Hello,

We sell drive parts for small service robots and guided carts online, to workshops and small manufacturers. We need a direct-drive hub motor wheel, with the servo drive and position feedback inside it. We expect to sell 30,000 a year and want a factory cost below €40.

Each wheel carries 10 kg of the vehicle. Rate it for 120 N radially and 60 N sideways at the tread. From 18 V it should give 0.96 N m at 115 rpm continuously, 2 N m briefly and 200 rpm unloaded, and draw 22.5 W at the rated point. It reports its angle in steps of 0.1° or finer. It works at 0 to 35 °C on a metal chassis, on hard floors and wet yards, to IP54. People push these robots about with the power off, and that must not hurt the electronics.

The axle sits 50 mm above the floor, give or take 2 mm. From the end that enters our bracket to the outermost face we have 75 mm. Keep it under 900 g.

Our bracket has a 20 mm socket, 14 mm deep, with three flats 8 mm from the axis. Three M2.5 screws come through its floor on a 15.2 mm circle. The lead leaves through the middle, or sideways under the bracket through a slot 6.5 mm wide and 6 mm deep. It ends in a two-way JST XH plug for power and a four-way JST ZH plug for RS485.

Most returns in this trade come from torn leads, flat or worn tyres and parcels that were dropped. So the lead must stand a 50 N tug, the tyre must never go flat, and a customer must be able to change it on the vehicle with one ordinary tool. The boxed wheel should survive a 1 m drop.

Regards,
Purchasing

**Design reasoning**

**What the wheel has to do**

An axle height of 50 mm means a tyre of about 100 mm; I draw it at 100.7. Rated torque then pushes with 0.96 / 0.050 = 19 N. Ten kilograms on a 5° ramp need 8.5 N plus rolling drag, so that is a sensible rating.

The side load is the hard one. At the tread, 60 N acts 50 mm from the axle and makes 3.0 N m of tilt, more than the motor's peak torque. It settles where the bearings go.

**Torque without gears**

Everything between tyre and axle must fit in a body of 64.7 mm. With magnets outside and coils inside, the air gap lies at a radius of 28.3 mm. My stator is 15 mm deep radially. Turned inside out in the same ring, it would put the gap at about 15 mm, and torque goes with the radius squared: under a third is left. So the rotor is outside and carries the tyre.

I take 18 teeth and 20 poles. They cog 180 times a turn; 18 teeth with 24 poles would cog 72 times, in larger steps, and use the copper less well. The pack is 50 sheets of 0.5 mm, 25 mm long. Twenty arc magnets, 2 mm thick, leave a gap of 0.4 mm, against about 0.2 mm of summed tolerances.

Each tooth has 50 turns of 0.45 mm wire. I estimate 0.0449 Wb and 2.1 ohms a phase, to be confirmed on a first motor. Torque per ampere is 1.5 × 10 × 0.0449 = 0.67 N m. With 0.07 N m of drag, the rated point takes 1.53 A. At 95% modulation, 18 V gives 9.87 V a phase, so the unloaded speed is about 205 rpm. With the coils at 80 °C the resistance takes 4.0 V, and the remaining 5.9 V allows 125 rpm at rated torque. The rated speed needs 5.4 V, so 0.5 V a phase is left for losses in switches and leads.

The pack's length buys that reserve. At 21 mm, the same flux linkage would take 59 turns of 0.425 mm wire, with 2.4 ohms. Hot, that wheel would just reach 115 rpm with nothing left over, and would draw 22.3 W before the board took its share. The extra 4 mm cost about 85 g, mostly steel and rubber.

**Holding a wheel from one side**

The chassis grips only the inboard end. Two thin bearings side by side there would be simple, but their centres would be 4 mm apart, and radial load and tilt together would put over 1.3 kN on one of them. A 6704 stands about 0.7 kN. I put one bearing at each end instead, 30 mm apart, with the tread's middle between them. Of 120 N, 41 N goes inboard and 79 N outboard, and tilt adds 3,021 / 30 = 101 N to either. The worst are 142 N on the 6704 and 180 N on the outboard 6900, which stands about 1.2 kN.

The 6704 fits over the hollow boss. The 6900 sits inside the shaft's outboard end, on a stub of the rotor's end cover, so it takes no length beyond the stator. A wave washer preloads the pair with 30 N. A larger inward side load flattens it, and the rotor shifts 0.3 mm; I leave room for that.

The shaft is one piece of 6061. At the bracket's edge it sees 120 × 25.5 + 3,021 = 6,080 N mm. Counted as a plain 16 mm tube with the 12.6 mm seal groove inside, that gives 25 MPa. Even tripled for the groove's corners, it stays under the alloy's fatigue strength of about 95 MPa. Steel for the shaft and both covers would add about 150 g and take the wheel past the 900 g limit. Aluminium also carries the heat to the chassis.

**Where the drive goes**

The board is a 56 mm ring beside the coils. At the outboard end its supply would have to pass the angle sensor and the 6900. At the inboard end the wires leave the shaft through a 9 × 4.4 mm window next to the board. A filled silicone pad, 1 mm squeezed to 0.8, takes the power stage's heat into the shaft's flange.

The angle chip sits on a small board in the shaft's bore, facing a 6 mm magnet in the tip of the rotor's stub. Twelve bits give 0.088°.

A pushed wheel generates. It reaches 29 V at about 360 rpm, or 1.9 m/s. Above that the controller closes the three lower switches, so the winding takes the energy, and a clamp catches the edges.

All wiring stays on the fixed side, so nothing twists. The 5 mm cable carries a crimped brass ferrule, whose flange bears on a rib in the shaft. A tug ends there, in metal. A silicone bung keeps water out but carries no pull.

**Closing the rotor**

The rotor ring is turned from steel tube, with both cover seats and the magnet bore in one chucking, which keeps the bearings in line. Over the magnets its wall is 1.85 mm, so there is nowhere to thread cover screws. Both die-cast aluminium covers are pressed in by 0.06 mm and bonded, with adhesive in a shallow groove that also seals. The price is that the motor is not a customer repair: the adhesive has to be softened with heat and the rotor end pulled.

**A tyre that comes off**

An air tyre goes flat. Rubber moulded straight onto the ring would hold best, but each worn tread would then scrap a motor. I choose a solid natural rubber tyre, softened by 30 through-holes of 4 mm and stretched 2% over the ring. Thirty lobes in its bore sit in scallops in the ring's flange. At 2 N m they see 61 N over 180 mm², or 0.34 MPa. A continuous centre band runs on hard floors, and swept lugs 2 mm high flank it for wet ground.

The cap holds the tyre on, squeezes its edge by 0.4 mm and comes off with three M2.5 screws. It stands 7 mm outside the tyre, so a dropped parcel can land on it. I cast it in zinc. That is some 35 g heavier than aluminium, but the die lasts longer and the cap needs no machining, which suits the cost aim. The tapped holes below are blind, so the screws open no path for water.

**Putting it together**

The stop is crimped on the harness and pressed into the shaft, then the seal goes in. The wound stator is bonded on, with its tongues in a keyway. The sensor board, pad and drive board follow, and all of it can be tested open. The ring, with its cover, 6704 and magnets, slides on from inboard. The magnets would reach the iron 4 mm before the boss entered the bearing, so a hollow pilot, 10 mm long, is screwed to the boss for this step. It enters the bearing first and guides the magnets past, with the harness running through it. The wave washer and the rotor end close the motor. Tyre, cap and outer plugs come last.

**Check against the brief**

- Axle height: met unloaded, 50.35 mm. That leaves 2.3 mm for the tyre to sink under load; to be tested.
- Length: met, 70 mm from boss end to cap, of 75 mm.
- Mass: met by summation, 830 to 860 g; to be weighed.
- 120 N and 60 N: met by the sums for bearings and boss; the bonded covers and the tyre's hold are to be tested.
- Speed and torque: to be tested. On paper it runs 205 rpm unloaded, and 125 rpm at 0.96 N m with the coils at 80 °C, before losses in switches and leads. At standstill 2 N m takes 3.0 A and 7.7 V hot.
- 22.5 W: not shown. Shaft power of 11.6 W, drag of 0.8 W and coil heat of 8.8 W with the coils at 70 °C make 21.2 W. The board's logic takes 0.15 A, about 1 W with its regulators, which leaves 0.3 W for the losses in the bridge. Those have to be worked out, then measured; if they take more, the coils need thicker wire.
- Continuous duty at 35 °C: to be tested. I estimate 9 W from the coils over 3.5 K/W, so about 67 °C on a metal bracket, and up to 73 °C with 1.8 W of drag and logic. On a poor one the 80 °C trip acts, so the buyer has to be asked for the bracket's size. Running at 0 °C is to be tested too.
- Angle steps: met on paper, 0.088° with a twelve-bit chip.
- Pushing with the power off: not shown above 1.9 m/s, where the shorted winding may overload the phase plug (see below); to be tested.
- IP54, 50 N tug and 1 m drop: to be tested. The carton isn't designed yet; it must hold the wheel by its tyre and stay clear of the hard cap, as a blow there reaches the 6900 uncushioned.
- Bracket and plugs: met by a 19.9 mm boss, 14 mm flats, three M2.5 on 15.2 mm, a 6.5 × 6 mm notch, XHP-2 and ZHR-4. Only the flats' clearance isn't shown: boss and bracket both have 8 mm, so the boss needs a minus tolerance there.
- Tyre: it holds no air, so that part is met. Three screws with one hexagon key free it; pulling it off and pushing a new one on by hand is to be tested.
- €40: not costed; prices for 30,000 a year are needed before release. The cast covers and cap, the stamped pack, the tube ring and the bonded joints serve it.

Some places are tight. The rotor end's screw bosses clear the stator's tongues by 1.35 mm along the axle, and by about 0.1 mm with the washer flat and every tolerance against me. Under the cap's tapped holes 0.86 mm of metal remains. The ring is 1.05 mm thick under a scallop, and I estimate two thirds of yield there when hot. A wet, relaxed tyre may ride over its scallops at about 4 N m, twice the peak. A pushed wheel may brake harder than that when its winding is shorted at 360 rpm: 29 / √3 / 2.1 = 8.0 A, or 5.4 N m, less what the inductance takes off. By that sum a wet, relaxed tyre may slip, and the phase plug, rated 3 A, is overloaded. The inductance has to be measured and counted in; if the excess remains, the scallops must be longer and the plug larger. Whether the tyre holds then is to be tested.

design.py (build123d, millimetres) builds the pieces and their assembly, and ends with product, the parts list, where each made piece names the folder of its shop programs. Its other words: bodies: what moves as one, the first standing still; joins: how the copies of a body hold; joints: a tree, each at 0 in the pose drawn; flexible: thin and springy; rolls: how it runs on the floor; cables: drawn only; order: each copy with the way it comes from, and how far; show: about six seconds of the product at work; stands: false if it is held, hung or bolted down; mounted: what a wall, door or bench holds; along: threaded on before the wire is fixed; part_of: the larger machine; in_place: wound, tied or threaded where it sits; carries: the load of its use; yearly: how many are made in a year; spec: the ratings, loads, sizes and flows of such a product; drives: what moves each axis; tools: tool points with their payload. Part 1 of 2:

FILE: design.py
"""Direct-drive hub motor wheel: an 18-slot, 20-pole outer-rotor motor with its servo drive inside an airless tyre."""

from math import cos, radians, sin, tan

from build123d import *

# Pieces are built about the axle: z runs from the tread's middle toward the cap, the boss points to -z.

LEAD = 0.3  # lead-in chamfer on seats and spigots
DRAFT = 3  # on the walls of die castings, degrees
CAST_R = 0.8  # inside corners of die castings

# Motor body
MOTOR_D, MOTOR_L = 64.7, 44.3
TYRE_D, TYRE_W = 100.7, 47
BACK_Z = -TYRE_W / 2
FRONT_Z = BACK_Z + MOTOR_L

# Tyre
TYRE_STRETCH = 0.65  # a side: 2% over the rotor
TYRE_BORE = MOTOR_D - 2 * TYRE_STRETCH
BEAD_D, BEAD_Z = 68.4, 21.2
SHOULDER_R, SHOULDER_Z = 44.1, 22.7
LUG_R, LUG_Z, LUG_H = 46.6, 22.2, 2
BAND_W, BAND_STEP, BAND_FOOT_W = 5.2, 0.6, 8
LUGS = 30
FIRST_LUG = 90
TYRE_HOLE_D, TYRE_HOLE_CIRCLE = 4, 78
LUG_FRONT = [(2.6, 23.5), (4.5, 16.2), (7.5, 12.5), (11, 9.6), (16.4, 6.2)]  # degrees clockwise from its hole, z
LUG_BACK = [(16.1, 4.3), (10, 6.5), (4, 9.5), (0, 12.8), (-2.4, 16.2), (-3.9, 23.5)]
LUG_DRAFT, LUG_END_DRAFT = 19, 4  # on the flanks, and where they reach the sidewall; frees four tread segments

# Cap
CAP_D, CAP_RIM_Z, CAP_TOP_Z = 66.4, 23, 30.5
CONE_FOOT_R, CONE_TOP_R, CONE_FOOT_BLEND, CONE_TOP_BLEND = 21.4, 17.4, 4.5, 2
CAP_WALL, CAP_LIP_H, CAP_POST_D = 1.8, 0.8, 6
CAP_SCREW_CIRCLE, FIRST_CAP_SCREW = 21, 104.5
RECESS_D, RECESS_Z = 6.9, 28.9
CAP_SCREW_L, CAP_TAP_L = 12, 4.6

# Rotor ring
FLANGE_D, MOUTH_D = 66.4, 62.8
RING_BORE, MOUTH_Z, RING_END_Z = 61, -17.5, 18.6
SPLINE_Z, SCALLOP_D, SCALLOP_DEPTH = -13.2, 8, 0.75  # a scallop under each lug drives a lobe in the tyre's bore
SCALLOP_R = FLANGE_D / 2 - SCALLOP_DEPTH + SCALLOP_D / 2
COVER_PRESS, BOND_W, BOND_DEPTH = 0.06, 1.4, 0.15

# Inboard cover
COVER_HOLE_D, COVER_DISC_D, COVER_STEP = 21.2, 56.6, 1.8
POCKETS, POCKET_IN_R, POCKET_OUT_R, POCKET_DEPTH, POCKET_CORNER, RIB_W = 5, 13.5, 26.4, 0.6, 1, 2
COVER_WALL, RIM_WALL, COVER_HUB_WALL, COVER_HUB_Z = 2.4, 2.2, 1.7, -18.2

# Shaft; the boss is the M0601 chassis face: three flats and 3 x M2.5 on a 15.2 circle
BOSS_D, BOSS_Z, BOSS_BORE, BOSS_CHAMFER = 19.9, -39.5, 11, 0.4
FLAT_R, FLAT_L = 8, 14
MOUNT_CIRCLE, MOUNT_TAP_L, MOUNT_SINK_D = 15.2, 6, 2.9
NOTCH_AT, NOTCH_W, NOTCH_DEPTH, NOTCH_CORNER = 90, 6.5, 6, 1.4
COLLAR_D, COLLAR_FLAT_R, SEAT_D, SHAFT_END_Z = 22, 10.4, 26, 13.3
SHAFT_FLANGE_D, RELIEF_D, RELIEF_W = 30, 24, 2
KEYWAY_W, KEYWAY_FLOOR_R = 3, 12.1
WINDOW_AT, WINDOW_Z, WINDOW_W, WINDOW_H = 270, -14.4, 9, 4.4  # passes the harness's plugs
SENSOR_ROOM_D, SENSOR_Z, WIRE_BORE = 18, 1.5, 10
STOP_SEAT_D, STOP_Z, RIB_BORE, SEAL_FLOOR_Z = 9.5, -24.2, 7, -25.2
BARB_GROOVE_D, BARB_GROOVE_W = 12.6, 2

# Bearings (bore, outside, width). The rings that turn under the load are bonded: the 6704's outer in the cover, the 6900's inner on the
# rotor end's stub. The standing rings are slip fits (g6, G6); a wave washer under the 6900 draws the 6704 against its collar
BACK_BEARING, BACK_BEARING_Z = (20, 27, 4), -21.7
FRONT_BEARING, BALL_CIRCLE, BALL_D = (10, 22, 6), 16, 3.2
FRONT_BEARING_Z = SHAFT_END_Z - FRONT_BEARING[2]
COLLAR_Z = BACK_BEARING_Z + BACK_BEARING[2]
WAVE_BORE, WAVE_D, WAVE_T, WAVE_FITTED, WAVE_SQUEEZE, WAVE_FREE = 18, 21.7, 0.3, 0.6, 0.2, 1.15
WAVE_Z = FRONT_BEARING_Z - WAVE_FITTED
RING_PLAY = 0.02

# Stator. The pack is made up to its height within half a sheet, laser welded along three grooves, and coated with epoxy
# in the slots, under the shoes and on both ends. Neighbouring coils leave a lane for the winder's wire
TEETH, STATOR_D, STATOR_BORE, TOOTH_W = 18, 56.2, 26.1, 3.6
SLOT_ROOT_R, TOOTH_TIP_X, SLOT_NECK_R, SLOT_MOUTH = 16, 26.7, 27.4, 2.4
HALF_PITCH = 180 / TEETH
SLOT_ROUND = SLOT_ROOT_R * sin(radians(HALF_PITCH)) - TOOTH_W / 2
SHEETS, SHEET_T, STACK_Z = 50, 0.5, -11.2  # the tongues stay clear of the rotor end's screw bosses with the wave washer pressed flat
STACK_L = SHEETS * SHEET_T
STACK_MID_Z = STACK_Z + STACK_L / 2
TONGUE_W, TONGUE_R, WELD_GROOVE_D, FIRST_WELD = KEYWAY_W - 0.1, KEYWAY_FLOOR_R + 0.15, 1.2, 60
COAT_T, LANE_W = 0.13, 0.6
WOUND_L = STACK_L + 2 * COAT_T
COIL_IN_X, COIL_OUT_X = 15.7, TOOTH_TIP_X - COAT_T
TURNS, WIRE_D, ENAMEL_D = 50, 0.45, 0.495
PHASE_COILS, THERMISTOR_COIL, THERMISTOR_X = (0, 3, 6), 7, 25.2

# Magnets, and the comb that sets their pitch
POLES, AIR_GAP, MAGNET_L, MAGNET_ARC, GLUE_LINE = 20, 0.4, 26.5, 16, 0.03
POLE_PITCH = 360 / POLES
MAGNET_Z = STACK_MID_Z - MAGNET_L / 2
SPACER_D, SPACER_WALL, SPACER_TOOTH_W, SPACER_TOOTH_L = 60.8, 1.3, 0.95, 8
ENCODER_MAGNET_D, ENCODER_MAGNET_H, ENCODER_MAGNET_Z = 6, 2.5, 4.8

# Rotor end
END_FLANGE_D, END_WALL, PILOT_D, PILOT_H = 63.2, 1.8, 59, 1
SPIGOT_Z = MAGNET_Z + MAGNET_L + 0.3
HUB_D, WEB_D, WEB_H = 12.6, 32, 1.3
CORE_D, CORE_FLOOR_D, CORE_Z = 8.4, 5.4, 9
SCREW_BOSS_D, SCREW_BOSS_Z, SCREW_BOSS_CONE = 5, 14, 1.9

# Boards, pad, seal and cable stop
BOARD_D, BOARD_BORE, BOARD_T, BOARD_Z = 56, 22.3, 1.2, -14.6
BOARD_SCREW_CIRCLE, SENSOR_SCREW_CIRCLE, BOARD_HOLE_D, BOARD_SCREW_L, SENSOR_TAP_L = 26.6, 13.4, 1.7, 4, 3.6  # M1.6
FAN_AT, FAN_ANGLE, FAN_R = 330, 68, 18  # the drive board's opening in front of the shaft's window
LEAD_NOTCH_AT, LEAD_NOTCH_W, LEAD_NOTCH_R = FAN_AT - 2 * HALF_PITCH * THERMISTOR_COIL, 7, 18.8  # and its notch for the stator's leads
SENSOR_BOARD_D, SENSOR_BOARD_T = 17.6, 1
PAD_T, PAD_FITTED, PAD_CORNER = 1, 0.8, 1
SEAL_L, SEAL_D, SEAL_RIB_D, SEAL_BORE = 6.5, 10.8, 12, 4.5  # squeezed 20% between cable and bore
BARB_D, BARB_L = 12.4, 1.8
CABLE_D, STOP_PRESS, STOP_FLANGE_L, STOP_BARREL_D, STOP_L = 5, 0.04, 2.5, 6.4, 5.7

# Keyed sockets (ways, pitch, width, depth, height): Molex Pico-Lock for current, JST SH for signals
SOCKETS = {"Supply": (2, 2, 8, 7.6, 2), "Phase": (3, 1.5, 8.2, 6.1, 2),
           "Bus": (4, 1, 6, 4.25, 2.9), "Sensor": (6, 1, 8, 4.25, 2.9), "Thermistor": (2, 1, 4, 4.25, 2.9)}
SOCKET_AT = {"Supply": (22.8, 354, -90), "Phase": (21.5, 166, 180),  # on the drive board: radius, angle, turn
             "Bus": (23.2, 328, -90), "Sensor": (23.2, 303, -90), "Thermistor": (24.6, 208, 0)}
SOCKET_WALL, PLUG_GRIP_L, PLUG_PRESS = 0.35, 1.8, 0.02
PLUG_ENTRY = 0.65  # of the socket's depth

# Plugs: JST XHP-2 and ZHR-4 (ways, pitch, width, thickness, length)
POWER_PLUG = (2, 2.5, 5.7, 4.1, 7.7)
SIGNAL_PLUG = (4, 1.5, 6.5, 2.7, 5)


def polar(r, degrees):
    return r * cos(radians(degrees)), r * sin(radians(degrees))


def lean(height, degrees=DRAFT):
    """How far a drafted wall moves over its height."""
    return abs(height) * tan(radians(degrees))


def outline(corners, plane=Plane.XZ):
    """A closed sketch through corners (u, v) or (u, v, blend radius); on XZ it is a half section to revolve."""
    with BuildSketch(plane, mode=Mode.PRIVATE) as sketch:
        with BuildLine():
            Polyline([c[:2] for c in corners], close=True)
        make_face()
        for u, v, blend in (c for c in corners if len(c) == 3):
            fillet(sketch.vertices().sort_by_distance((u, v, 0))[0], blend)
    return sketch.sketch


def drilled_depth(tap_length, pitch):
    return tap_length + 1.6 * pitch


def blind_hole(d, pitch, length, sink=0):
    """A tapped hole down from z = 0, with its core hole, drill point and countersink."""
    core, deep = (d - pitch) / 2, drilled_depth(length, pitch)
    mouth = [(sink / 2, 0), (d / 2, (d - sink) / 2)] if sink else [(d / 2, 0)]
    with BuildPart(mode=Mode.PRIVATE) as hole:
        revolve(outline([(0, 0), *mouth, (d / 2, -length), (core, -length), (core, -deep), (0, -deep - 0.6 * core)]))
    return hole.part


def crown_r(z):
    """Radius of the tread's crown at z."""
    drop = TYRE_D / 2 - LUG_R
    arc = (LUG_Z**2 + drop**2) / (2 * drop)
    return TYRE_D / 2 - arc + (arc**2 - z**2) ** 0.5


def lug_flank(edge, x):
    """Where the drafted flank under one edge of a lug crosses the plane at x."""
    flat = [Vector(radians(a) * LUG_R, z) for a, z in edge]
    points = []
    for k, (a, z) in enumerate(edge):
        outward = (flat[min(k + 1, len(edge) - 1)] - flat[max(k - 1, 0)]).normalized().rotate(Axis.Z, 90)
        depth = crown_r(z) - LUG_H / 4 - x / cos(radians(a))
        p = flat[k] + outward * depth * tan(radians(LUG_DRAFT if z < LUG_Z else LUG_END_DRAFT))
        points.append((-x * tan(p.X / LUG_R), p.Y))
    return points


def tread_lug():
    """One swept lug on the +x side."""
    root = SHOULDER_R - 1
    with BuildPart(mode=Mode.PRIVATE) as lug:
        for x in (root + 0.3, TYRE_D / 2 - 0.3):
            with BuildSketch(Plane.YZ.offset(x)):
                with BuildLine():
                    front = Spline(lug_flank(LUG_FRONT, x))
                    back = Spline(lug_flank(LUG_BACK, x))
                    Line(front @ 1, back @ 0)
                    Line(back @ 1, front @ 0)
                make_face()
        loft(ruled=True)
        with BuildSketch(Plane.XZ) as crown:
            with BuildLine():
                Polyline((TYRE_D / 2, 0), (root, 0), (root, SHOULDER_Z), (LUG_R, LUG_Z))
                ThreePointArc((LUG_R, LUG_Z), (crown_r(LUG_Z / 2), LUG_Z / 2), (TYRE_D / 2, 0))
            make_face()
            fillet(crown.vertices().sort_by_distance((LUG_R, LUG_Z, 0))[0], 0.5)
        revolve(mode=Mode.INTERSECT)
    return lug.part


def make_tyre():
    floor = [(crown_r(z) - LUG_H, z) for z in (LUG_Z, LUG_Z / 2, BAND_FOOT_W / 2)]
    lug = tread_lug()
    with BuildPart() as tyre:
        with BuildSketch(Plane.XZ) as carcass:
            with BuildLine():
                Polyline((TYRE_BORE / 2, 0), (TYRE_BORE / 2, BEAD_Z), (BEAD_D / 2, BEAD_Z), (BEAD_D / 2, TYRE_W / 2), (SHOULDER_R, SHOULDER_Z), floor[0])
                ThreePointArc(floor)
                Polyline(floor[-1], (TYRE_D / 2 - BAND_STEP, BAND_W / 2), (TYRE_D / 2, BAND_W / 2), (TYRE_D / 2, 0), (TYRE_BORE / 2, 0))
            make_face()
            fillet(carcass.vertices().sort_by(Axis.Y)[-1], 0.6)
            mirror(about=Plane.XZ)
        revolve()
        other_side = mirror(lug, about=Plane.XY, mode=Mode.PRIVATE)
        with PolarLocations(0, LUGS, FIRST_LUG):
            add([lug, other_side])
        with PolarLocations(TYRE_HOLE_CIRCLE / 2, LUGS, FIRST_LUG):
            Hole(TYRE_HOLE_D / 2)
        with BuildSketch(Plane.XY.offset(-BEAD_Z)):  # lobes for the rotor's scallops
            Circle(FLANGE_D / 2 - TYRE_STRETCH)
            with PolarLocations(SCALLOP_R - TYRE_STRETCH, LUGS, FIRST_LUG):
                Circle(SCALLOP_D / 2, mode=Mode.SUBTRACT)
        extrude(amount=BEAD_Z + SPLINE_Z, mode=Mode.SUBTRACT)
    return tyre.part


def cap_section():
    """Outer and inner line of the cap, each from the axis to the parting at the rim."""
    r, inset, lip = CAP_D / 2, 0.6 * CAP_WALL, PILOT_D / 2 + 0.15
    outer = [(0, CAP_TOP_Z), (CONE_TOP_R, CAP_TOP_Z, CONE_TOP_BLEND), (CONE_FOOT_R, CAP_RIM_Z, CONE_FOOT_BLEND),
             (r - lean(CAP_RIM_Z - FRONT_Z, 0.5), CAP_RIM_Z, 0.4), (r, FRONT_Z)]
    inner = [(0, CAP_TOP_Z - CAP_WALL), (CONE_TOP_R - inset, CAP_TOP_Z - CAP_WALL, CAST_R), (CONE_FOOT_R - inset, FRONT_Z, CONE_FOOT_BLEND + CAP_WALL),
             (lip, FRONT_Z), (lip + 0.15, FRONT_Z - CAP_LIP_H, LEAD), (lip + 1.5, FRONT_Z - CAP_LIP_H, LEAD), (lip + 1.8, FRONT_Z), (r, FRONT_Z)]
    return outer, inner


def make_cap():
    outer, inner = cap_section()
    post, seat, under = CAP_POST_D / 2, RECESS_D / 2, RECESS_Z - 1.5
    with BuildPart() as pillar:  # carries the screw's load down to the rotor end
        revolve(outline([(0, FRONT_Z), (post, FRONT_Z), (post + lean(under - FRONT_Z, 2), under, 0.5), (seat + 1.1, under, 0.5),
                         (seat + 1.3, RECESS_Z), (0, RECESS_Z)]))
    with BuildPart() as recess:
        revolve(outline([(0, FRONT_Z), (1.4 + lean(RECESS_Z - FRONT_Z, 2), FRONT_Z), (1.4, RECESS_Z), (seat - 0.15, RECESS_Z, 0.4),
                         (seat, CAP_TOP_Z), (0, CAP_TOP_Z)]))
    with BuildPart() as cap:
        revolve(outline(outer + inner[-2::-1]))
        with PolarLocations(CAP_SCREW_CIRCLE / 2, 3, FIRST_CAP_SCREW):
            add(pillar.part)
            add(recess.part, mode=Mode.SUBTRACT)
    return cap.part


def ring_section():
    """Outside and bore of the rotor ring, each from the flange end."""
    r, flange, mouth, bore = MOTOR_D / 2, FLANGE_D / 2, MOUTH_D / 2, RING_BORE / 2
    outside = [(flange - LEAD, BACK_Z), (flange, BACK_Z + LEAD), (flange, SPLINE_Z - LEAD), (flange - LEAD, SPLINE_Z), (r, SPLINE_Z),
               (r, RING_END_Z - 1.4), (r - 0.7, RING_END_Z)]
    inside = [(mouth + LEAD, BACK_Z), (mouth, BACK_Z + LEAD), (mouth, MOUTH_Z), (bore, MOUTH_Z), (bore, RING_END_Z - LEAD), (bore + LEAD, RING_END_Z)]
    return outside, inside


def make_rotor_ring():
    outside, inside = ring_section()
    with BuildPart() as ring:
        revolve(outline(outside + inside[::-1]))
        with BuildSketch(Plane.XY.offset(-BEAD_Z)), PolarLocations(SCALLOP_R, LUGS, FIRST_LUG):
            Circle(SCALLOP_D / 2)
        extrude(amount=BEAD_Z + SPLINE_Z, mode=Mode.SUBTRACT)
    return ring.part


def bond_groove(r, z, way):
    """A shallow groove round a spigot, along z or against it. It keeps a ring of adhesive, which seals and holds when frost eases the press."""
    return [(r - depth, z + way * along * BOND_W) for depth, along in ((0, -0.5), (BOND_DEPTH, -0.25), (BOND_DEPTH, 0.25), (0, 0.5))]


def rotor_end_section():
    """The rotor end's half section in runs; pilot, spigot, stub and well are turned, the others stay as cast."""
    spigot, stub, hub, well = (RING_BORE + COVER_PRESS) / 2, (FRONT_BEARING[0] - RING_PLAY) / 2, HUB_D / 2, ENCODER_MAGNET_D / 2 + GLUE_LINE
    step, roof, rim, tip = FRONT_Z - PILOT_H, FRONT_Z - END_WALL, RING_BORE / 2 - RIM_WALL, ENCODER_MAGNET_Z
    return {
        "core": [(0, CORE_Z), (CORE_FLOOR_D / 2, CORE_Z, CAST_R), (CORE_D / 2, FRONT_Z, CAST_R)],
        "face": [(PILOT_D / 2 - LEAD, FRONT_Z), (PILOT_D / 2, FRONT_Z - LEAD), (PILOT_D / 2, step), (END_FLANGE_D / 2, step)],
        "spigot": [(END_FLANGE_D / 2, RING_END_Z), (spigot, RING_END_Z), *bond_groove(spigot, (RING_END_Z + SPIGOT_Z) / 2, -1),
                   (spigot, SPIGOT_Z + LEAD), (spigot - LEAD, SPIGOT_Z), (rim, SPIGOT_Z)],
        "dish": [(rim - lean(roof - SPIGOT_Z, 5), roof, CAST_R), (WEB_D / 2, roof), (hub + lean(roof - WEB_H - SHAFT_END_Z), roof - WEB_H, CAST_R)],
        "stub": [(hub, SHAFT_END_Z), (stub, SHAFT_END_Z), (stub, tip + 0.5), (stub - 0.5, tip)],
        "well": [(well + LEAD, tip), (well, tip + LEAD), (well, tip + ENCODER_MAGNET_H), (0, tip + ENCODER_MAGNET_H)],
    }


def rotor_end_body(section):
    """The rotor end with the three bosses that keep the cap's tapped holes blind."""
    r, neck, roof = SCREW_BOSS_D / 2, SCREW_BOSS_Z + SCREW_BOSS_CONE, FRONT_Z - END_WALL
    with BuildPart(mode=Mode.PRIVATE) as boss:
        revolve(outline([(0, SCREW_BOSS_Z), (r - SCREW_BOSS_CONE, SCREW_BOSS_Z), (r, neck), (r + lean(roof - neck), roof), (0, roof)]))
    with BuildPart(mode=Mode.PRIVATE) as body:
        revolve(outline(section))
        with PolarLocations(CAP_SCREW_CIRCLE / 2, 3, FIRST_CAP_SCREW):
            add(boss.part)
    return body.part


def make_rotor_end():
    body, tapped = rotor_end_body(sum(rotor_end_section().values(), [])), blind_hole(2.5, 0.45, CAP_TAP_L)
    with BuildPart() as end:
        add(body)
        with Locations((0, 0, FRONT_Z)), PolarLocations(CAP_SCREW_CIRCLE / 2, 3, FIRST_CAP_SCREW):
            add(tapped, mode=Mode.SUBTRACT)
    return end.part


def cover_section():
    """The inboard cover's half section in runs; spigot and seats are turned, the others stay as cast."""
    spigot, seat, hole, disc = (MOUTH_D + COVER_PRESS) / 2, (BACK_BEARING[1] + RING_PLAY) / 2, COVER_HOLE_D / 2, COVER_DISC_D / 2
    step, roof, rim, relief, lip = BACK_Z + COVER_STEP, BACK_Z + COVER_WALL, MOUTH_D / 2 - RIM_WALL, seat - 1, BACK_Z + 1.1
    hub, end = seat + COVER_HUB_WALL, COVER_HUB_Z
    return {
        "face": [(hole, BACK_Z), (disc, BACK_Z, LEAD), (disc + 0.15, step, LEAD)],
        "spigot": [(spigot, step), *bond_groove(spigot, (step + MOUTH_Z) / 2, 1), (spigot, MOUTH_Z - LEAD), (spigot - LEAD, MOUTH_Z), (rim, MOUTH_Z)],
        "dish": [(rim - 0.25, step + 2, CAST_R), (disc - 1, step + 2, CAST_R), (disc - 2.4, roof, CAST_R), (hub + lean(roof - end), roof, CAST_R)],
        "seats": [(hub, end), (seat + LEAD, end), (seat, end - LEAD), (seat, BACK_BEARING_Z), (relief, BACK_BEARING_Z), (relief, lip), (hole, lip)],
    }


def cover_pockets():
    with BuildPart(mode=Mode.PRIVATE) as pockets:
        with BuildSketch(Plane.XY.offset(BACK_Z)) as sectors:
            Circle(POCKET_OUT_R)
            Circle(POCKET_IN_R, mode=Mode.SUBTRACT)
            with PolarLocations(POCKET_OUT_R, POCKETS):
                Rectangle(1.5 * POCKET_OUT_R, RIB_W, mode=Mode.SUBTRACT)
            fillet(sectors.vertices(), POCKET_CORNER)
        extrude(amount=POCKET_DEPTH, taper=12)
    return pockets.part


def make_inboard_cover():
    pockets = cover_pockets()
    with BuildPart() as cover:
        revolve(outline(sum(cover_section().values(), [])))
        add(pockets, mode=Mode.SUBTRACT)
    return cover.part


def shaft_section():
    """The shaft's half section in runs: outside from the boss to the outboard end, and back through the bores."""
    boss, back, collar, flange = BOSS_D / 2, (BACK_BEARING[0] - RING_PLAY) / 2, COLLAR_D / 2, SHAFT_FLANGE_D / 2
    seat, front, room, wire, stop = SEAT_D / 2, (FRONT_BEARING[1] + RING_PLAY) / 2, SENSOR_ROOM_D / 2, WIRE_BORE / 2, STOP_SEAT_D / 2
    bore, barb, barb_z, stop_z = BOSS_BORE / 2, BARB_GROOVE_D / 2, SEAL_FLOOR_Z - BARB_GROOVE_W, STOP_Z + STOP_FLANGE_L
    return {
        "boss": [(boss, BOSS_Z), (boss, BACK_BEARING_Z - 1), (back, BACK_BEARING_Z), (back, COLLAR_Z), (collar - 0.2, COLLAR_Z), (collar, COLLAR_Z + 0.2),
                 (collar, BOARD_Z), (flange, BOARD_Z)],
        "seat": [(flange, STACK_Z), (RELIEF_D / 2, STACK_Z), (RELIEF_D / 2, STACK_Z + RELIEF_W), (seat, STACK_Z + RELIEF_W),
                 (seat, SHAFT_END_Z - 0.5), (seat - 0.5, SHAFT_END_Z)],
        "rooms": [(front + 0.5, SHAFT_END_Z), (front, SHAFT_END_Z - 0.5), (front, WAVE_Z), (room, WAVE_Z), (room, SENSOR_Z)],
        "passage": [(wire + LEAD, SENSOR_Z), (wire, SENSOR_Z - LEAD), (wire, stop_z + 0.8), (stop, stop_z), (stop, STOP_Z), (RIB_BORE / 2, STOP_Z)],
        "mouth": [(RIB_BORE / 2, SEAL_FLOOR_Z), (barb, SEAL_FLOOR_Z), (barb, barb_z), (bore, barb_z), (bore, BOSS_Z + 2 * LEAD), (bore + LEAD, BOSS_Z)],
    }


def radial(degrees, r, z):
    """A plane at radius r whose normal points outward and whose x runs along the axle."""
    return Plane((*polar(r, degrees), z), x_dir=(0, 0, 1), z_dir=(*polar(1, degrees), 0))


def make_shaft():
    mount, sensor = blind_hole(2.5, 0.45, MOUNT_TAP_L, MOUNT_SINK_D), blind_hole(1.6, 0.35, SENSOR_TAP_L)
    runs = shaft_section()
    with BuildPart() as shaft:
        revolve(outline([(0, BOSS_Z), *runs["boss"], *runs["seat"], (0, SHAFT_END_Z)]))
        # the boss's flats hold the wheel in the chassis; the collar's clock the drive board and leave room for its pad
        for r, first, length in ((FLAT_R, NOTCH_AT, FLAT_L), (COLLAR_FLAT_R, WINDOW_AT, BOARD_Z + PAD_FITTED - BOSS_Z)):
            with BuildSketch(Plane.XY.offset(BOSS_Z)), PolarLocations(r, 3, first):
                Rectangle(BOSS_D / 2, SHAFT_FLANGE_D, align=(Align.MIN, Align.CENTER))
            extrude(amount=length, mode=Mode.SUBTRACT)
        chamfer(shaft.edges().group_by(Axis.Z)[0], BOSS_CHAMFER)
        revolve(outline([(0, SHAFT_END_Z), *runs["rooms"], *runs["passage"], *runs["mouth"], (0, BOSS_Z)]), mode=Mode.SUBTRACT)
        with BuildSketch(Plane.XY.offset(BOSS_Z)):  # the notch lets the cable leave sideways under a bracket
            add(notch_outline())
        extrude(amount=NOTCH_DEPTH, mode=Mode.SUBTRACT)
        with BuildSketch(radial(WINDOW_AT, 0, WINDOW_Z)):
            SlotOverall(WINDOW_W, WINDOW_H, rotation=90)
        extrude(amount=SHAFT_FLANGE_D / 2, mode=Mode.SUBTRACT)
        with BuildSketch(radial(WINDOW_AT, KEYWAY_FLOOR_R, STACK_Z + RELIEF_W)):
            Rectangle(STACK_L, KEYWAY_W, align=(Align.MIN, Align.CENTER))
        extrude(amount=KEYWAY_W, mode=Mode.SUBTRACT)
        with Locations((0, 0, BOSS_Z)), PolarLocations(MOUNT_CIRCLE / 2, 3, NOTCH_AT + 60):
            add(mount, rotation=(180, 0, 0), mode=Mode.SUBTRACT)
        with Locations((0, 0, SENSOR_Z)), PolarLocations(SENSOR_SCREW_CIRCLE / 2, 2):
            add(sensor, mode=Mode.SUBTRACT)
        with BuildSketch(Plane.XY.offset(BOARD_Z)), PolarLocations(BOARD_SCREW_CIRCLE / 2, 3, WINDOW_AT + 60):
            Circle(1.6 / 2)  # M1.6, through the flange into the relief
        extrude(amount=STACK_Z - BOARD_Z, mode=Mode.SUBTRACT)
    return shaft.part


def notch_outline():
    """The cable notch across the boss's wall, with its four edges rounded."""
    wide = NOTCH_W + 2.5 * NOTCH_CORNER
    with BuildSketch(mode=Mode.PRIVATE) as cheeks:
        Rectangle(BOSS_D, FLAT_R, align=(Align.CENTER, Align.MIN))
        Circle(BOSS_BORE / 2, mode=Mode.SUBTRACT)
        Rectangle(NOTCH_W, BOSS_D, mode=Mode.SUBTRACT)
        fillet(cheeks.vertices().filter_by_position(Axis.X, -wide / 2, wide / 2), NOTCH_CORNER)
    with BuildSketch(mode=Mode.PRIVATE) as notch:
        Rectangle(wide, FLAT_R + 1, align=(Align.CENTER, Align.MIN))
        add(cheeks.sketch, mode=Mode.SUBTRACT)
    return notch.sketch


def slot_corners():
    """One side of the slot on the x axis, from its round root out through its mouth."""
    c, s = polar(1, HALF_PITCH)
    return [(SLOT_ROOT_R - SLOT_ROUND * s, SLOT_ROUND * c), (TOOTH_TIP_X * c + TOOTH_W / 2 * s, TOOTH_TIP_X * s - TOOTH_W / 2 * c),
            (SLOT_NECK_R, SLOT_MOUTH / 2), (STATOR_D / 2 + 0.4, SLOT_MOUTH / 2)]


def make_lamination():
    """A tooth lies on the x axis, and under it the tongue that keys the sheet to the shaft."""
    side = slot_corners()
    other = [(u, -v) for u, v in reversed(side)]
    with BuildSketch() as slot:
        with BuildLine():
            Polyline(side + other)
            ThreePointArc(other[-1], (SLOT_ROOT_R - SLOT_ROUND, 0), side[0])
        make_face()
    with BuildPart() as sheet:
        with BuildSketch():
            Circle(STATOR_D / 2)
            Circle(STATOR_BORE / 2, mode=Mode.SUBTRACT)
            with Locations((TONGUE_R, 0)):
                RectangleRounded(2, TONGUE_W, 0.25, align=(Align.MIN, Align.CENTER))
            with PolarLocations(0, TEETH, HALF_PITCH):
                add(slot.sketch, mode=Mode.SUBTRACT)
            with PolarLocations(STATOR_BORE / 2, 3, FIRST_WELD):
                Circle(WELD_GROOVE_D / 2, mode=Mode.SUBTRACT)
        extrude(amount=SHEET_T)
    return sheet.part


def coil_build(x):
    """Thickness of the winding at x along its tooth: half the slot, less the coat and half the lane."""
    return x * tan(radians(HALF_PITCH)) - TOOTH_W / 2 - COAT_T - LANE_W / 2


def make_coil():
    core_w = TOOTH_W + 2 * COAT_T
    with BuildPart() as coil:
        for x in (COIL_IN_X, COIL_OUT_X):
            with BuildSketch(Plane.YZ.offset(x)):
                RectangleRounded(core_w + 2 * coil_build(x), WOUND_L + 2 * coil_build(x), coil_build(x))
        loft(ruled=True)
        Box(STATOR_D, core_w, WOUND_L, mode=Mode.SUBTRACT)
    return coil.part


def make_magnet():
    with BuildPart() as magnet:
        inner, outer = STATOR_D / 2 + AIR_GAP, RING_BORE / 2 - GLUE_LINE
        revolve(outline([(inner, -MAGNET_L / 2), (outer, -MAGNET_L / 2), (outer, MAGNET_L / 2), (inner, MAGNET_L / 2)]), revolution_arc=MAGNET_ARC)
    return magnet.part


def make_magnet_spacer():
    """A ring that the magnets stand on, with a tooth between each two."""
    outer, height = SPACER_D / 2, MAGNET_Z - MOUTH_Z
    inner, draft = outer - SPACER_WALL, lean(height, 0.6)
    with BuildPart() as spacer:
        revolve(outline([(inner, 0), (outer, 0), (outer - draft, height), (inner + draft, height)]))
        with BuildSketch(Plane.XY.offset(height)), PolarLocations((inner + outer) / 2, POLES):
            Rectangle(SPACER_WALL - 3 * draft, SPACER_TOOTH_W)
        extrude(amount=SPACER_TOOTH_L, taper=0.5)
    return spacer.part


def drive_board_face():
    """The bore sits on the collar and its flats. The wires reach the sockets through the fan and the notch."""
    with BuildSketch(mode=Mode.PRIVATE) as opening:
        Circle(BOARD_BORE / 2)
        RegularPolygon(COLLAR_FLAT_R + 0.1, 3, major_radius=False, rotation=FAN_AT + 60, mode=Mode.INTERSECT)
        with BuildLine():
            rim = CenterArc((0, 0), FAN_R, FAN_AT - FAN_ANGLE / 2, FAN_ANGLE)
            Polyline(rim @ 1, (0, 0), rim @ 0)
        make_face()
    with BuildSketch(mode=Mode.PRIVATE) as face:
        Circle(BOARD_D / 2)
        add(opening.sketch, mode=Mode.SUBTRACT)
        with PolarLocations(LEAD_NOTCH_R, 1, LEAD_NOTCH_AT):
            Rectangle(BOARD_D / 2, LEAD_NOTCH_W, align=(Align.MIN, Align.CENTER), mode=Mode.SUBTRACT)
        fillet([v for v in face.vertices() if abs(v.Y) > 0.1], 1)
    return face.sketch


def make_drive_board():
    face = drive_board_face()
    with BuildPart() as board:
        extrude(face, amount=BOARD_T)
        with PolarLocations(BOARD_SCREW_CIRCLE / 2, 3, FAN_AT + 60):
            Hole(BOARD_HOLE_D / 2)
    return board.part


def make_sensor_board():
    with BuildPart() as board:
        with BuildSketch():
            Circle(SENSOR_BOARD_D / 2)
            with PolarLocations(SENSOR_SCREW_CIRCLE / 2, 2):
                Circle(BOARD_HOLE_D / 2, mode=Mode.SUBTRACT)
        extrude(amount=SENSOR_BOARD_T)
    return board.part


def pad_corners():
    """A pad under the power stage, cut to the step in the shaft's flange."""
    half = [(10.5, COLLAR_FLAT_R + 0.3), (4, SHAFT_FLANGE_D / 2 - 0.5)]
    return half + [(-x, y) for x, y in reversed(half)]


def make_thermal_pad():
    with BuildPart() as pad:
        extrude(outline([(x, y, PAD_CORNER) for x, y in pad_corners()], Plane.XY), amount=PAD_T, dir=(0, 0, 1))
    return pad.part


def make_cable_seal():
    r, rib, bore = SEAL_D / 2, SEAL_RIB_D / 2, SEAL_BORE / 2
    ribs = [p for z in (0.18 * SEAL_L, 0.5 * SEAL_L) for p in ((r, z - 0.9), (rib, z - 0.2), (rib, z + 0.2), (r, z + 0.9))]
    barb = [(r, SEAL_L - BARB_L), (BARB_D / 2, SEAL_L - BARB_L), (BARB_D / 2, SEAL_L - BARB_L + 0.5), (r, SEAL_L)]
    with BuildPart() as seal:
        revolve(outline([(bore, 0), (r, 0), *ribs, *barb, (bore, SEAL_L)]))
    return seal.part


def stop_section():
    """Outside and bore of the cable stop, each from the barrel's end."""
    flange, barrel, bore = (STOP_SEAT_D + STOP_PRESS) / 2, STOP_BARREL_D / 2, CABLE_D / 2
    outside = [(barrel, STOP_L), (barrel, STOP_FLANGE_L), (flange, STOP_FLANGE_L), (flange, LEAD), (flange - LEAD, 0)]
    return outside, [(bore + LEAD, STOP_L), (bore, STOP_L - LEAD), (bore, 0)]


def make_cable_stop():
    """The barrel is crimped on the cable. The knurled flange is pressed in against the shaft's rib, and takes pull, push and twist."""
    outside, inside = stop_section()
    with BuildPart() as stop:
        revolve(outline(outside + inside[::-1]))
    return stop.part


def make_ring(bore, outside, width):
    """A bearing ring; with no bore, a disc magnet."""
    with BuildPart() as ring:
        Cylinder(outside / 2, width, align=(Align.CENTER, Align.CENTER, Align.MIN))
        if bore:
            Hole(bore / 2)
        chamfer(ring.edges().filter_by(GeomType.CIRCLE), 0.2)
    return ring.part


def make_race(bore, outside, width, ridge):
    """A ring of the 6900."""
    ring = make_ring(bore, outside, width)
    with BuildPart() as race:
        add(ring)
        with Locations((0, 0, width / 2)):
            Torus(BALL_CIRCLE / 2, BALL_D / 2 + (0 if ridge else RING_PLAY), mode=Mode.ADD if ridge else Mode.SUBTRACT)
    return race.part


def make_wave_washer():
    """Three waves, drawn a little higher than their room so that they press."""
    rise = (WAVE_FITTED + WAVE_SQUEEZE - WAVE_T) / 2
    with BuildPart() as half_wave:
        for a in range(0, 61, 10):
            with BuildSketch(Plane.XZ.rotated((0, 0, a))), Locations(((WAVE_D + WAVE_BORE) / 4, rise * cos(radians(3 * a)))):
                Rectangle((WAVE_D - WAVE_BORE) / 2, WAVE_T)
        loft()
    with BuildPart() as washer:
        with PolarLocations(0, 3):
            add(half_wave.part)
        mirror(about=Plane.XZ)
    return washer.part


def make_thermistor():
    with BuildPart() as bead:
        Box(2.4, 2.4, 1.2, align=(Align.CENTER, Align.CENTER, Align.MIN))
        fillet(bead.edges().filter_by(Axis.Z), 0.8)
    return bead.part


def make_screw(d, length, head_d, head_h, socket=0):
    """A button head with a hexagon socket of that size, or a pan head with a cross recess."""
    r, rim, top = d / 2, (0.15 if socket else 0.45) * head_h, 0.27 * head_d
    with BuildPart() as screw:
        with BuildSketch(Plane.XZ):
            with BuildLine():
                Polyline((top, head_h), (0, head_h), (0, -length), (0.76 * r, -length), (r, 0.24 * r - length), (r, 0), (head_d / 2, 0), (head_d / 2, rim))
                RadiusArc((top, head_h), (head_d / 2, rim), head_d / 2)
            make_face()
        revolve()
        with BuildSketch(Plane.XY.offset(head_h)):
            if socket:
                RegularPolygon(socket / 2, 6, major_radius=False)
            else:
                Rectangle(d, d / 4)
                Rectangle(d / 4, d)
        extrude(amount=-0.7 * head_h, mode=Mode.SUBTRACT)
    return screw.part


def make_plug(ways, pitch, width, thick, length):
    """A crimp housing lying on z = 0; the wires enter at y = 0, and two ribs key it in its socket."""
    with BuildPart() as plug:
        Box(width, length, thick, align=(Align.CENTER, Align.MIN, Align.MIN))
        Box(width + 0.65 * pitch, 0.8, thick, align=(Align.CENTER, Align.MIN, Align.MIN))
        with Locations((0, 0, thick)), GridLocations(width - 0.6, 0, 2, 1):
            Box(0.6, 0.8 * length, 0.25 * pitch, align=(Align.CENTER, Align.MIN, Align.MIN))
        with GridLocations(pitch, 0, ways, 1):
            with Locations((0, length, thick / 2)):
                Box(0.4 * pitch, length, 0.4 * pitch, mode=Mode.SUBTRACT)
            with Locations((0, 0, thick / 2)):
                Box(0.75 * pitch, 2, 0.6 * thick, mode=Mode.SUBTRACT)
    return plug.part


def plug_nose(ways, pitch, height, press=0):
    """The section that plug and socket share; two cut corners key it."""
    with BuildSketch(mode=Mode.PRIVATE) as nose:
        with Locations((0, height / 2)):
            Rectangle((ways + 1) * pitch + press, height - 2 * SOCKET_WALL + press)
        chamfer(nose.vertices().group_by(Axis.Y)[-1], 0.4)
    return nose.sketch


def make_socket(ways, pitch, width, depth, height):
    """A socket lying on z = 0, with its mouth toward -y."""
    nose = plug_nose(ways, pitch, height)
    with BuildPart() as socket:
        Box(width, depth, height, align=(Align.CENTER, Align.CENTER, Align.MIN))
        with BuildSketch(Plane.XZ.offset(depth / 2)):
            add(nose)
        extrude(amount=-PLUG_ENTRY * depth, mode=Mode.SUBTRACT)
    return socket.part


def make_board_plug(ways, pitch, width, depth, height):
    """A crimp housing as it sits in its socket."""
    nose = plug_nose(ways, pitch, height, PLUG_PRESS)
    with BuildPart() as plug:
        with BuildSketch(Plane.XZ.offset(depth / 2)):
            add(nose)
        extrude(amount=-PLUG_ENTRY * depth)
        with Locations((0, -depth / 2, height / 2)):
            Box((ways + 1) * pitch, PLUG_GRIP_L, height - 0.2, align=(Align.CENTER, Align.MAX, Align.CENTER))
        with BuildSketch(Plane.XZ.offset(depth / 2 + PLUG_GRIP_L)), Locations((0, height / 2)), GridLocations(pitch, 0, ways, 1):
            Circle(0.38 * pitch)
        extrude(amount=-0.5, mode=Mode.SUBTRACT)
    return plug.part


AXLE = Location((0, 0, TYRE_D / 2), (90, 0, 0))
OUTBOARD, INBOARD = [0, -1, 0], [0, 1, 0]
POWER_PLUG_AT, SIGNAL_PLUG_AT = (3, 36, 0), (-6, 35, 0)


def at_z(z, turn=0):
    return AXLE * Location((0, 0, z), (0, 0, turn))


def tooth_angle(k):
    return WINDOW_AT + 2 * HALF_PITCH * k


def magnet_angle(k):
    return WINDOW_AT + POLE_PITCH * (k + 0.5) - MAGNET_ARC / 2


def coil_end_z(x, side):
    """Height of the end turns at x along a tooth; side is 1 outboard, -1 inboard."""
    return STACK_MID_Z + side * (WOUND_L / 2 + coil_build(x))


def on_board(name):
    """Where a socket lies on the drive board."""
    r, angle, turn = SOCKET_AT[name]
    return Rot(0, 0, angle) * Pos(r, 0, BOARD_T) * Rot(0, 0, turn)

OVER = Rot(180, 0, 0)
BOARD = at_z(BOARD_Z, WINDOW_AT + FAN_AT) * OVER  # its parts face the inboard cover
BEAD = at_z(coil_end_z(THERMISTOR_X, -1), tooth_angle(THERMISTOR_COIL)) * Pos(THERMISTOR_X, 0) * Rot(0, HALF_PITCH, 0) * OVER
UPRIGHT = at_z(SENSOR_Z - SOCKETS["Sensor"][3] / 2) * Rot(90, 0, 0) * Pos(0, 0, -SOCKETS["Sensor"][4] / 2)  # under the sensor board

if __name__ == "__main__":
    lamination, coil, magnet = make_lamination(), make_coil(), make_magnet()
    cap_screw, board_screw = make_screw(2.5, CAP_SCREW_L, 4.7, 1.4, 1.5), make_screw(1.6, BOARD_SCREW_L, 3.2, 1.3)
    sensor_socket, sensor_plug = make_socket(*SOCKETS["Sensor"]), make_board_plug(*SOCKETS["Sensor"])
    assembly = Compound(children=[
        AXLE * make_shaft(),  # Shaft-1
        at_z(STOP_Z) * make_cable_stop(),  # Cable stop-1
        at_z(SEAL_FLOOR_Z - SEAL_L) * make_cable_seal(),  # Cable seal-1
        *[at_z(STACK_Z + k * SHEET_T, WINDOW_AT) * lamination for k in range(SHEETS)],  # Stator lamination
        *[at_z(STACK_MID_Z, tooth_angle(k)) * coil for k in range(TEETH)],  # Stator coil
        BEAD * make_thermistor(),  # Thermistor-1
        at_z(SENSOR_Z) * make_sensor_board(),  # Sensor board-1
        UPRIGHT * sensor_socket,  # Upright socket-1
        UPRIGHT * sensor_plug,  # Sensor plug-1
        *[at_z(SENSOR_Z + SENSOR_BOARD_T) * p * board_screw for p in PolarLocations(SENSOR_SCREW_CIRCLE / 2, 2)],  # Sensor screw
        BOARD * Pos(0, 0, -PAD_FITTED) * make_thermal_pad(),  # Thermal pad-1
        BOARD * make_drive_board(),  # Drive board-1
        *[BOARD * Pos(0, 0, BOARD_T) * p * board_screw for p in PolarLocations(BOARD_SCREW_CIRCLE / 2, 3, FAN_AT + 60)],  # Board screw
        BOARD * on_board("Supply") * make_socket(*SOCKETS["Supply"]),  # Supply socket-1
        BOARD * on_board("Supply") * make_board_plug(*SOCKETS["Supply"]),  # Supply plug-1
        BOARD * on_board("Phase") * make_socket(*SOCKETS["Phase"]),  # Phase socket-1
        BOARD * on_board("Phase") * make_board_plug(*SOCKETS["Phase"]),  # Phase plug-1
        BOARD * on_board("Bus") * make_socket(*SOCKETS["Bus"]),  # Bus socket-1
        BOARD * on_board("Bus") * make_board_plug(*SOCKETS["Bus"]),  # Bus plug-1
        BOARD * on_board("Sensor") * sensor_socket,  # Sensor socket-1
        BOARD * on_board("Sensor") * sensor_plug,  # Sensor plug-2
        BOARD * on_board("Thermistor") * make_socket(*SOCKETS["Thermistor"]),  # Thermistor socket-1
        BOARD * on_board("Thermistor") * make_board_plug(*SOCKETS["Thermistor"]),  # Thermistor plug-1
        at_z(BACK_BEARING_Z) * make_ring(BACK_BEARING[0], 23.3, BACK_BEARING[2]),  # Inboard bearing inner ring-1
        at_z(BACK_BEARING_Z) * make_ring(23.7, *BACK_BEARING[1:]),  # Inboard bearing outer ring-1
        at_z(FRONT_BEARING_Z) * make_race(FRONT_BEARING[0], 13.8, FRONT_BEARING[2], False),  # Outboard bearing inner ring-1
        at_z(FRONT_BEARING_Z) * make_race(14.2, *FRONT_BEARING[1:], True),  # Outboard bearing outer ring-1
        at_z(WAVE_Z + WAVE_FITTED / 2) * make_wave_washer(),  # Wave washer-1
        AXLE * make_rotor_ring(),  # Rotor ring-1
        AXLE * make_inboard_cover(),  # Inboard cover-1
        at_z(MOUTH_Z, WINDOW_AT) * make_magnet_spacer(),  # Magnet spacer-1
        *[at_z(STACK_MID_Z, magnet_angle(k)) * magnet for k in range(0, POLES, 2)],  # North magnet
        *[at_z(STACK_MID_Z, magnet_angle(k)) * magnet for k in range(1, POLES, 2)],  # South magnet
        AXLE * make_rotor_end(),  # Rotor end-1
        at_z(ENCODER_MAGNET_Z) * make_ring(0, ENCODER_MAGNET_D, ENCODER_MAGNET_H),  # Encoder magnet-1
        AXLE * make_tyre(),  # Tyre-1
        AXLE * make_cap(),  # Cap-1
        *[at_z(RECESS_Z) * p * cap_screw for p in PolarLocations(CAP_SCREW_CIRCLE / 2, 3, FIRST_CAP_SCREW)],  # Cap screw
        Location(POWER_PLUG_AT, 180) * make_plug(*POWER_PLUG),  # Power plug-1
        Location(SIGNAL_PLUG_AT, 180) * make_plug(*SIGNAL_PLUG),  # Signal plug-1
    ])


def copies(name, count):
    return [f"{name}-{k + 1}" for k in range(count)]


def cable(d, finish, way):
    """A cable through (point, direction) pairs in the product's frame."""
    return {"d": d, "finish": finish, "through": [["stator", [round(v, 2) for v in p], [round(v, 3) for v in t]] for p, t in way]}


def placed(place, *way):
    """(point, direction) pairs in a place's own coordinates, turned into the product's frame."""
    return [((place * Pos(p)).position, (place * Pos(t)).position - place.position) for p, t in way]


def wire_ends(name):
    """Where the wires enter a plug on the drive board, from its last way to its first."""
    ways, pitch, _, depth, height = SOCKETS[name]
    return placed(BOARD * on_board(name), *[((pitch * (k - (ways - 1) / 2), 0.5 - PLUG_GRIP_L - depth / 2, height / 2), (0, 1, 0)) for k in range(ways)])


WINDOW = at_z(WINDOW_Z, WINDOW_AT)


def harness():
    """The sleeved bundle, and its six wires at the board's end and at the chassis's end."""
    start_z, split = STOP_Z + STOP_L, (-1.5, 60, CABLE_D / 2)
    sleeve = placed(AXLE, ((0, 0, start_z), (0, 0, -1)), ((0, 0, BOSS_Z), (0, 0, -1))) + [
        ((-8, 72, 76), (-0.3, 0.25, 1)), ((-20, 52, 103.5), (-0.25, -1, 0.15)), ((-32, 38, 100), (-1, 0, -0.35)),
        ((-43.5, 54, 97), (-0.05, 1, -0.05)), ((-35, 84, 84), (0.55, 0.4, -0.8)), ((-6, 86, 26), (0.35, -0.25, -1)), (split, (0, -1, 0))]
    # diameter, colour, place in the sleeve, place across the window
    wires = [(1.4, "red", (0, -1.6), -3.5), (1.4, "black", (0, -0.2), -1.9),
             (0.8, "black", (1.3, -0.3), -0.6), (0.8, "orange", (1.1, 0.6), 0.2), (0.8, "white", (0.3, 1), 1), (0.8, "brown", (-0.4, 1.7), 1.8)]
    pins = [(x + pitch * ((ways - 1) / 2 - k), y - 1, thick / 2)
            for (x, y, _), (ways, pitch, _, thick, _) in ((POWER_PLUG_AT, POWER_PLUG), (SIGNAL_PLUG_AT, SIGNAL_PLUG)) for k in range(ways)]
    out = [cable(CABLE_D, "black rubber", sleeve)]
    for (d, colour, (u, v), across), end, pin in zip(wires, wire_ends("Supply") + wire_ends("Bus"), pins):
        z, bend = start_z - WINDOW_Z, 3.8 * d
        way = placed(WINDOW, ((u, v, z), (0, 0, 1)), ((u + bend, (v + across) / 2, z + bend), (1, 0.12 * (across - v), 0)),
                     ((COLLAR_FLAT_R, across, z + 2 + 1.4 * d), (1, 0.35 * (across - v), -0.3 * d)))
        out.append(cable(d, f"{colour} plastic", way + [end]))
        out.append(cable(d, f"{colour} plastic", [((split[0] - v, split[1], split[2] + u), (0, -1, 0)), (pin, (0, -1, 0))]))
    return out


def sensor_leads():
    """The angle sensor's six-core lead down the shaft, and the thermistor's two wires."""
    _, _, _, depth, height = SOCKETS["Sensor"]
    mouth = (0, -PLUG_GRIP_L - depth / 2, height / 2)
    way = (placed(UPRIGHT, (mouth, (0, -1, 0))) + placed(WINDOW, ((4.6, 1.9, 0.7), (1, 0.35, -0.2)), ((COLLAR_FLAT_R, 3.5, -0.5), (1, 0.4, -0.25)))
           + placed(BOARD * on_board("Sensor"), (mouth, (0, 1, 0))))
    starts = placed(BEAD, *[((x, 0, 1.2), (0, 1, 1)) for x in (-0.4, 0.4)])
    return [cable(1.6, "grey plastic", way), *[cable(0.4, "black plastic", pair) for pair in zip(starts, wire_ends("Thermistor"))]]


def round_stator(d, finish, places, end=()):
    """A wire through (radius, tooth, z) places, laid along the coils' ends."""
    return cable(d, finish, placed(AXLE, *[((*polar(r, tooth_angle(k)), z), (*polar(1, tooth_angle(k) + 90), 0)) for r, k, z in places]) + list(end))


def winding_leads():
    """Each phase: its lead from the plug, three neighbouring coils, a cross-over, the three opposite, and the star point.
    The middle coil of each three is wound the other way round. The links lie side by side, laced down below the end turns' top."""
    def link(a, b, x, lane=None):
        top = coil_end_z(x, 1) + ENAMEL_D / 2
        r, z = (lane, STACK_MID_Z + (WOUND_L + ENAMEL_D) / 2) if lane else (x, top)
        return round_stator(ENAMEL_D, "copper", [(x, a, top), *[(r, k, z) for k in range(a + 1, b)], (x, b, top)])

    out, opposite = [], TEETH // 2
    for n, (k, end) in enumerate(zip(PHASE_COILS, wire_ends("Phase")[::-1])):
        r = SOCKET_AT["Phase"][0] + (n - 1) * SOCKETS["Phase"][1]
        through = placed(BOARD * Rot(0, 0, LEAD_NOTCH_AT), ((r, 0.4, BOARD_T / 2 + 0.2), (0, -1, 0.7)))
        out.append(round_stator(0.9, "white plastic", [(r, t, coil_end_z(r, -1) - 0.5) for t in range(k, THERMISTOR_COIL)], [*through, end]))
        out += [link(a, a + 1, COIL_IN_X + 3) for a in (k, k + 1, k + opposite, k + opposite + 1)]
        out.append(link(k + 2, k + opposite, COIL_IN_X + 0.4, COIL_IN_X - 0.6 - 0.5 * n))
    tails = [k + opposite + 2 for k in PHASE_COILS]
    return out + [link(a, b, COIL_IN_X + 1.8) for a, b in zip(tails, tails[1:])]


def put(names, side, travel=60):
    return {"put": [names] if isinstance(names, str) else names, "from": side, "travel": travel}


def plug_in(copy, name):
    """A plug comes down in front of its socket on the drive board, and is pushed home."""
    (_, out), = placed(BOARD * on_board(name), ((0, 0, 0), (0, -PLUG_ENTRY * SOCKETS[name][3] - 0.1, 0)))
    return {"put": [copy], "path": [[round(v, 3) for v in out], [30 * v for v in INBOARD]]}


def connector(name, grams):
    return {"bought": name, "material": "PA6", "finish": "white plastic", "grams": grams}


SHEET_COPIES, COIL_COPIES = copies("Stator lamination", SHEETS), copies("Stator coil", TEETH)
MAGNET_COPIES = copies("North magnet", POLES // 2) + copies("South magnet", POLES // 2)
SOCKET_COPIES = [f"{name} socket-1" for name in SOCKETS]
PLUG_COPIES = [f"{name} plug-{2 if name == 'Sensor' else 1}" for name in SOCKETS]
ARC_MAGNET = f"NdFeB N50M arc magnet R{RING_BORE / 2} x R{STATOR_D / 2 + AIR_GAP} x {MAGNET_L}, {MAGNET_ARC} degrees, magnetised radially"

product = {
    "name": "Direct-drive hub motor wheel",
    "yearly": 30000,
    "pieces": {
        "Tyre": {"folder": "tyre", "material": "rubber NR", "finish": "black rubber"},
        "Cap": {"folder": "cap", "material": "zinc", "finish": "#333134 paint"},
        "Rotor ring": {"folder": "rotor_ring", "material": "structural steel S355", "finish": "blackened steel"},  # black zinc plate
        "Rotor end": {"folder": "rotor_end", "material": "aluminium A380", "finish": "aluminium"},
        "Inboard cover": {"folder": "inboard_cover", "material": "aluminium A380", "finish": "black paint"},
        "Shaft": {"folder": "shaft", "material": "aluminium 6061-T6", "finish": "black anodised"},
        # the strip comes with its insulating varnish (C5) on both faces
        "Stator lamination": {"folder": "lamination", "material": "electrical steel M400-50A", "finish": "#3f7d52 paint"},
        "Magnet spacer": {"folder": "magnet_spacer", "material": "PA6-GF30", "finish": "black plastic"},
        "Thermal pad": {"folder": "thermal_pad", "material": "silicone", "finish": "#7fa6c9 plastic"},  # ceramic-filled gap pad
        "Cable seal": {"folder": "cable_seal", "material": "silicone", "finish": "black rubber"},
        "Cable stop": {"folder": "cable_stop", "material": "brass C260", "finish": "brass"},
        "Drive board": {"folder": "drive_board", "material": "FR4", "finish": "green plastic"},
        "Sensor board": {"folder": "sensor_board", "material": "FR4", "finish": "green plastic"},
        # Flyer wound: copper fills 38% of the coated slot. 6 x 50 turns a phase link 0.045 Wb and have 2.1 ohms. From 18 V at 95% modulation
        # the wheel runs 205 rpm unloaded, and 125 rpm at 0.96 N m with the coils at 80 C; 2 N m takes 3 A and 7.7 of 9.9 V at the 80 C trip.
        "Stator coil": {"bought": f"enamelled copper wire {WIRE_D}, class 155, {TURNS} turns of motor winding", "material": "copper", "finish": "copper", "grams": 4.5},
        "North magnet": {"bought": f"{ARC_MAGNET}, north inward", "material": "NdFeB", "finish": "nickel", "grams": 3.2},
        "South magnet": {"bought": f"{ARC_MAGNET}, south inward", "material": "NdFeB", "finish": "nickel", "grams": 3.2},
        "Encoder magnet": {"bought": f"NdFeB N35SH disc magnet {ENCODER_MAGNET_D} x {ENCODER_MAGNET_H}, magnetised diametrically",
                           "material": "NdFeB", "finish": "nickel", "grams": 0.53},
        "Thermistor": {"bought": "NTC thermistor 10k, epoxy bead", "material": "epoxy", "finish": "black plastic", "grams": 0.05},
        "Inboard bearing inner ring": {"bought": "ball bearing 6704-2RS 20x27x4", "material": "bearing steel 100Cr6", "finish": "steel", "grams": 2.5},
        "Inboard bearing outer ring": {"bought": "ball bearing 6704-2RS 20x27x4", "material": "bearing steel 100Cr6", "finish": "steel", "grams": 3.4},
        "Outboard bearing inner ring": {"bought": "BEARING 6900"},
        "Outboard bearing outer ring": {"bought": "BEARING 6900"},
        "Wave washer": {"bought": f"wave washer {WAVE_BORE} x {WAVE_D} x {WAVE_T}, free height {WAVE_FREE}, 30 N at {WAVE_FITTED}",
                        "material": "spring steel", "finish": "steel", "flexible": True, "grams": 0.27},
        # all eight screws go in with thread locker
        "Cap screw": {"bought": f"ISO7380 M2.5x{CAP_SCREW_L}", "finish": "blackened steel"},
        "Board screw": {"bought": f"ISO7045 M1.6x{BOARD_SCREW_L}", "finish": "stainless steel"},
        "Sensor screw": {"bought": f"ISO7045 M1.6x{BOARD_SCREW_L}", "finish": "stainless steel"},
        "Supply socket": connector("Molex Pico-Lock 2.0 socket 205338-0002, 2 ways, 5 A", 0.15),
        "Supply plug": connector("Molex Pico-Lock 2.0 plug with contacts, 2 ways, 5 A", 0.1),
        "Phase socket": connector("Molex Pico-Lock 1.5 socket 504050-0391, 3 ways, 3 A", 0.12),
        "Phase plug": connector("Molex Pico-Lock 1.5 plug with contacts, 3 ways, 3 A", 0.08),
        "Bus socket": connector("JST SM04B-SRSS-TB socket, 1 A", 0.08),
        "Bus plug": connector("JST SHR-04V-S plug with contacts, 1 A", 0.06),
        "Sensor socket": connector("JST SM06B-SRSS-TB socket, 1 A", 0.1),
        "Upright socket": connector("JST BM06B-SRSS-TB socket, 1 A", 0.1),
        "Sensor plug": connector("JST SHR-06V-S plug with contacts, 1 A", 0.08),
        "Thermistor socket": connector("JST SM02B-SRSS-TB socket, 1 A", 0.05),
        "Thermistor plug": connector("JST SHR-02V-S plug with contacts, 1 A", 0.04),
        "Power plug": connector("JST XHP-2 plug with contacts, 3 A", 0.3),
        "Signal plug": connector("JST ZHR-4 plug with contacts, 1 A", 0.2),
    },
    "bodies": {
        "stator": ["Shaft-1"],
        "wheel": ["Rotor ring-1", "Rotor end-1", "Inboard cover-1", "Magnet spacer-1", *MAGNET_COPIES, "Encoder magnet-1",
                  "Inboard bearing outer ring-1", "Outboard bearing inner ring-1", "Tyre-1", "Cap-1", *copies("Cap screw", 3)],
    },
    "joins": [
        ["Cable stop-1", "Shaft-1", "press"],
        ["Cable seal-1", "Shaft-1", "snap"],
        *[[a, b, "weld"] for a, b in zip(SHEET_COPIES, SHEET_COPIES[1:])],  # laser seams in the bore's grooves
        *[[sheet, "Shaft-1", "glue"] for sheet in SHEET_COPIES[int(RELIEF_W / SHEET_T):int((SHAFT_END_Z - 0.5 - STACK_Z) / SHEET_T)]],
        *[[coil, SHEET_COPIES[0], "glue"] for coil in COIL_COPIES],  # by the dipping varnish
        ["Thermistor-1", COIL_COPIES[THERMISTOR_COIL], "glue"],
        ["Thermal pad-1", "Shaft-1", "glue"],  # by its adhesive backing
        *[[socket, "Drive board-1", "solder"] for socket in SOCKET_COPIES],
        ["Upright socket-1", "Sensor board-1", "solder"],
        *[[plug, socket, "press"] for plug, socket in zip(PLUG_COPIES, SOCKET_COPIES)],
        ["Sensor plug-1", "Upright socket-1", "press"],
        *[[cover, "Rotor ring-1", how] for cover in ("Rotor end-1", "Inboard cover-1") for how in ("press", "glue")],
        ["Outboard bearing inner ring-1", "Rotor end-1", "glue"],
        ["Inboard bearing outer ring-1", "Inboard cover-1", "glue"],
        *[[magnet, "Rotor ring-1", "glue"] for magnet in ["Magnet spacer-1", *MAGNET_COPIES]],
        ["Encoder magnet-1", "Rotor end-1", "glue"],
        ["Tyre-1", "Rotor ring-1", "press"],  # stretched on, keyed by its lobes, and clamped by the cap
    ],
    "joints": [{"name": "wheel", "type": "hinge", "on": "stator", "moves": "wheel", "at": [0, 0, TYRE_D / 2], "axis": [0, 1, 0]}],
    "drives": [{"joint": "wheel", "by": ["Stator coil-1", "North magnet-1"], "rated": 0.96, "peak": 2.0, "speed": 1200, "brake": False}],
    "tools": [{"on": "Shaft-1", "at": [0, -BOSS_Z, TYRE_D / 2], "payload_kg": 10}],  # this wheel's share of the chassis
    # Rails: 18 V (7.5 to 28), 1.25 A rated and 2.7 A stalled, from the chassis through the power plug and the red and black wires to J1;
    #   6 V, 0.6 A from the step-down converter U2 for the gate drivers; 3.3 V, 0.15 A from the regulator U3 for logic and sensors.
    # Motor: the bridge Q1 to Q6 with drivers U5 to U7, through J3 and the three phase leads; it also brakes, and there is no holding brake.
    #   With the supply cut, the turning wheel feeds the board. Above 29 V U1 closes the three lower switches, so that the winding takes
    #   the energy; D1 clamps only the edges.
    # Encoder: SPI of the controller U1, through J4 and the six-core lead. Thermistor: an analogue input of U1, through J5 and its two wires.
    # Bus: the RS485 transceiver U4, through J2 and the signal plug. Fuse and stop button are the chassis's, and cut the 18 V.
    # Heat: the 9 W of rated torque leave through pack, shaft and boss, at about 3.5 K/W on a metal bracket; on a poor one the drive trips.
    # Silicone pots the wires in the sleeve's inner end and in the shaft's window; it isn't drawn
    "cables": harness() + sensor_leads() + winding_leads(),
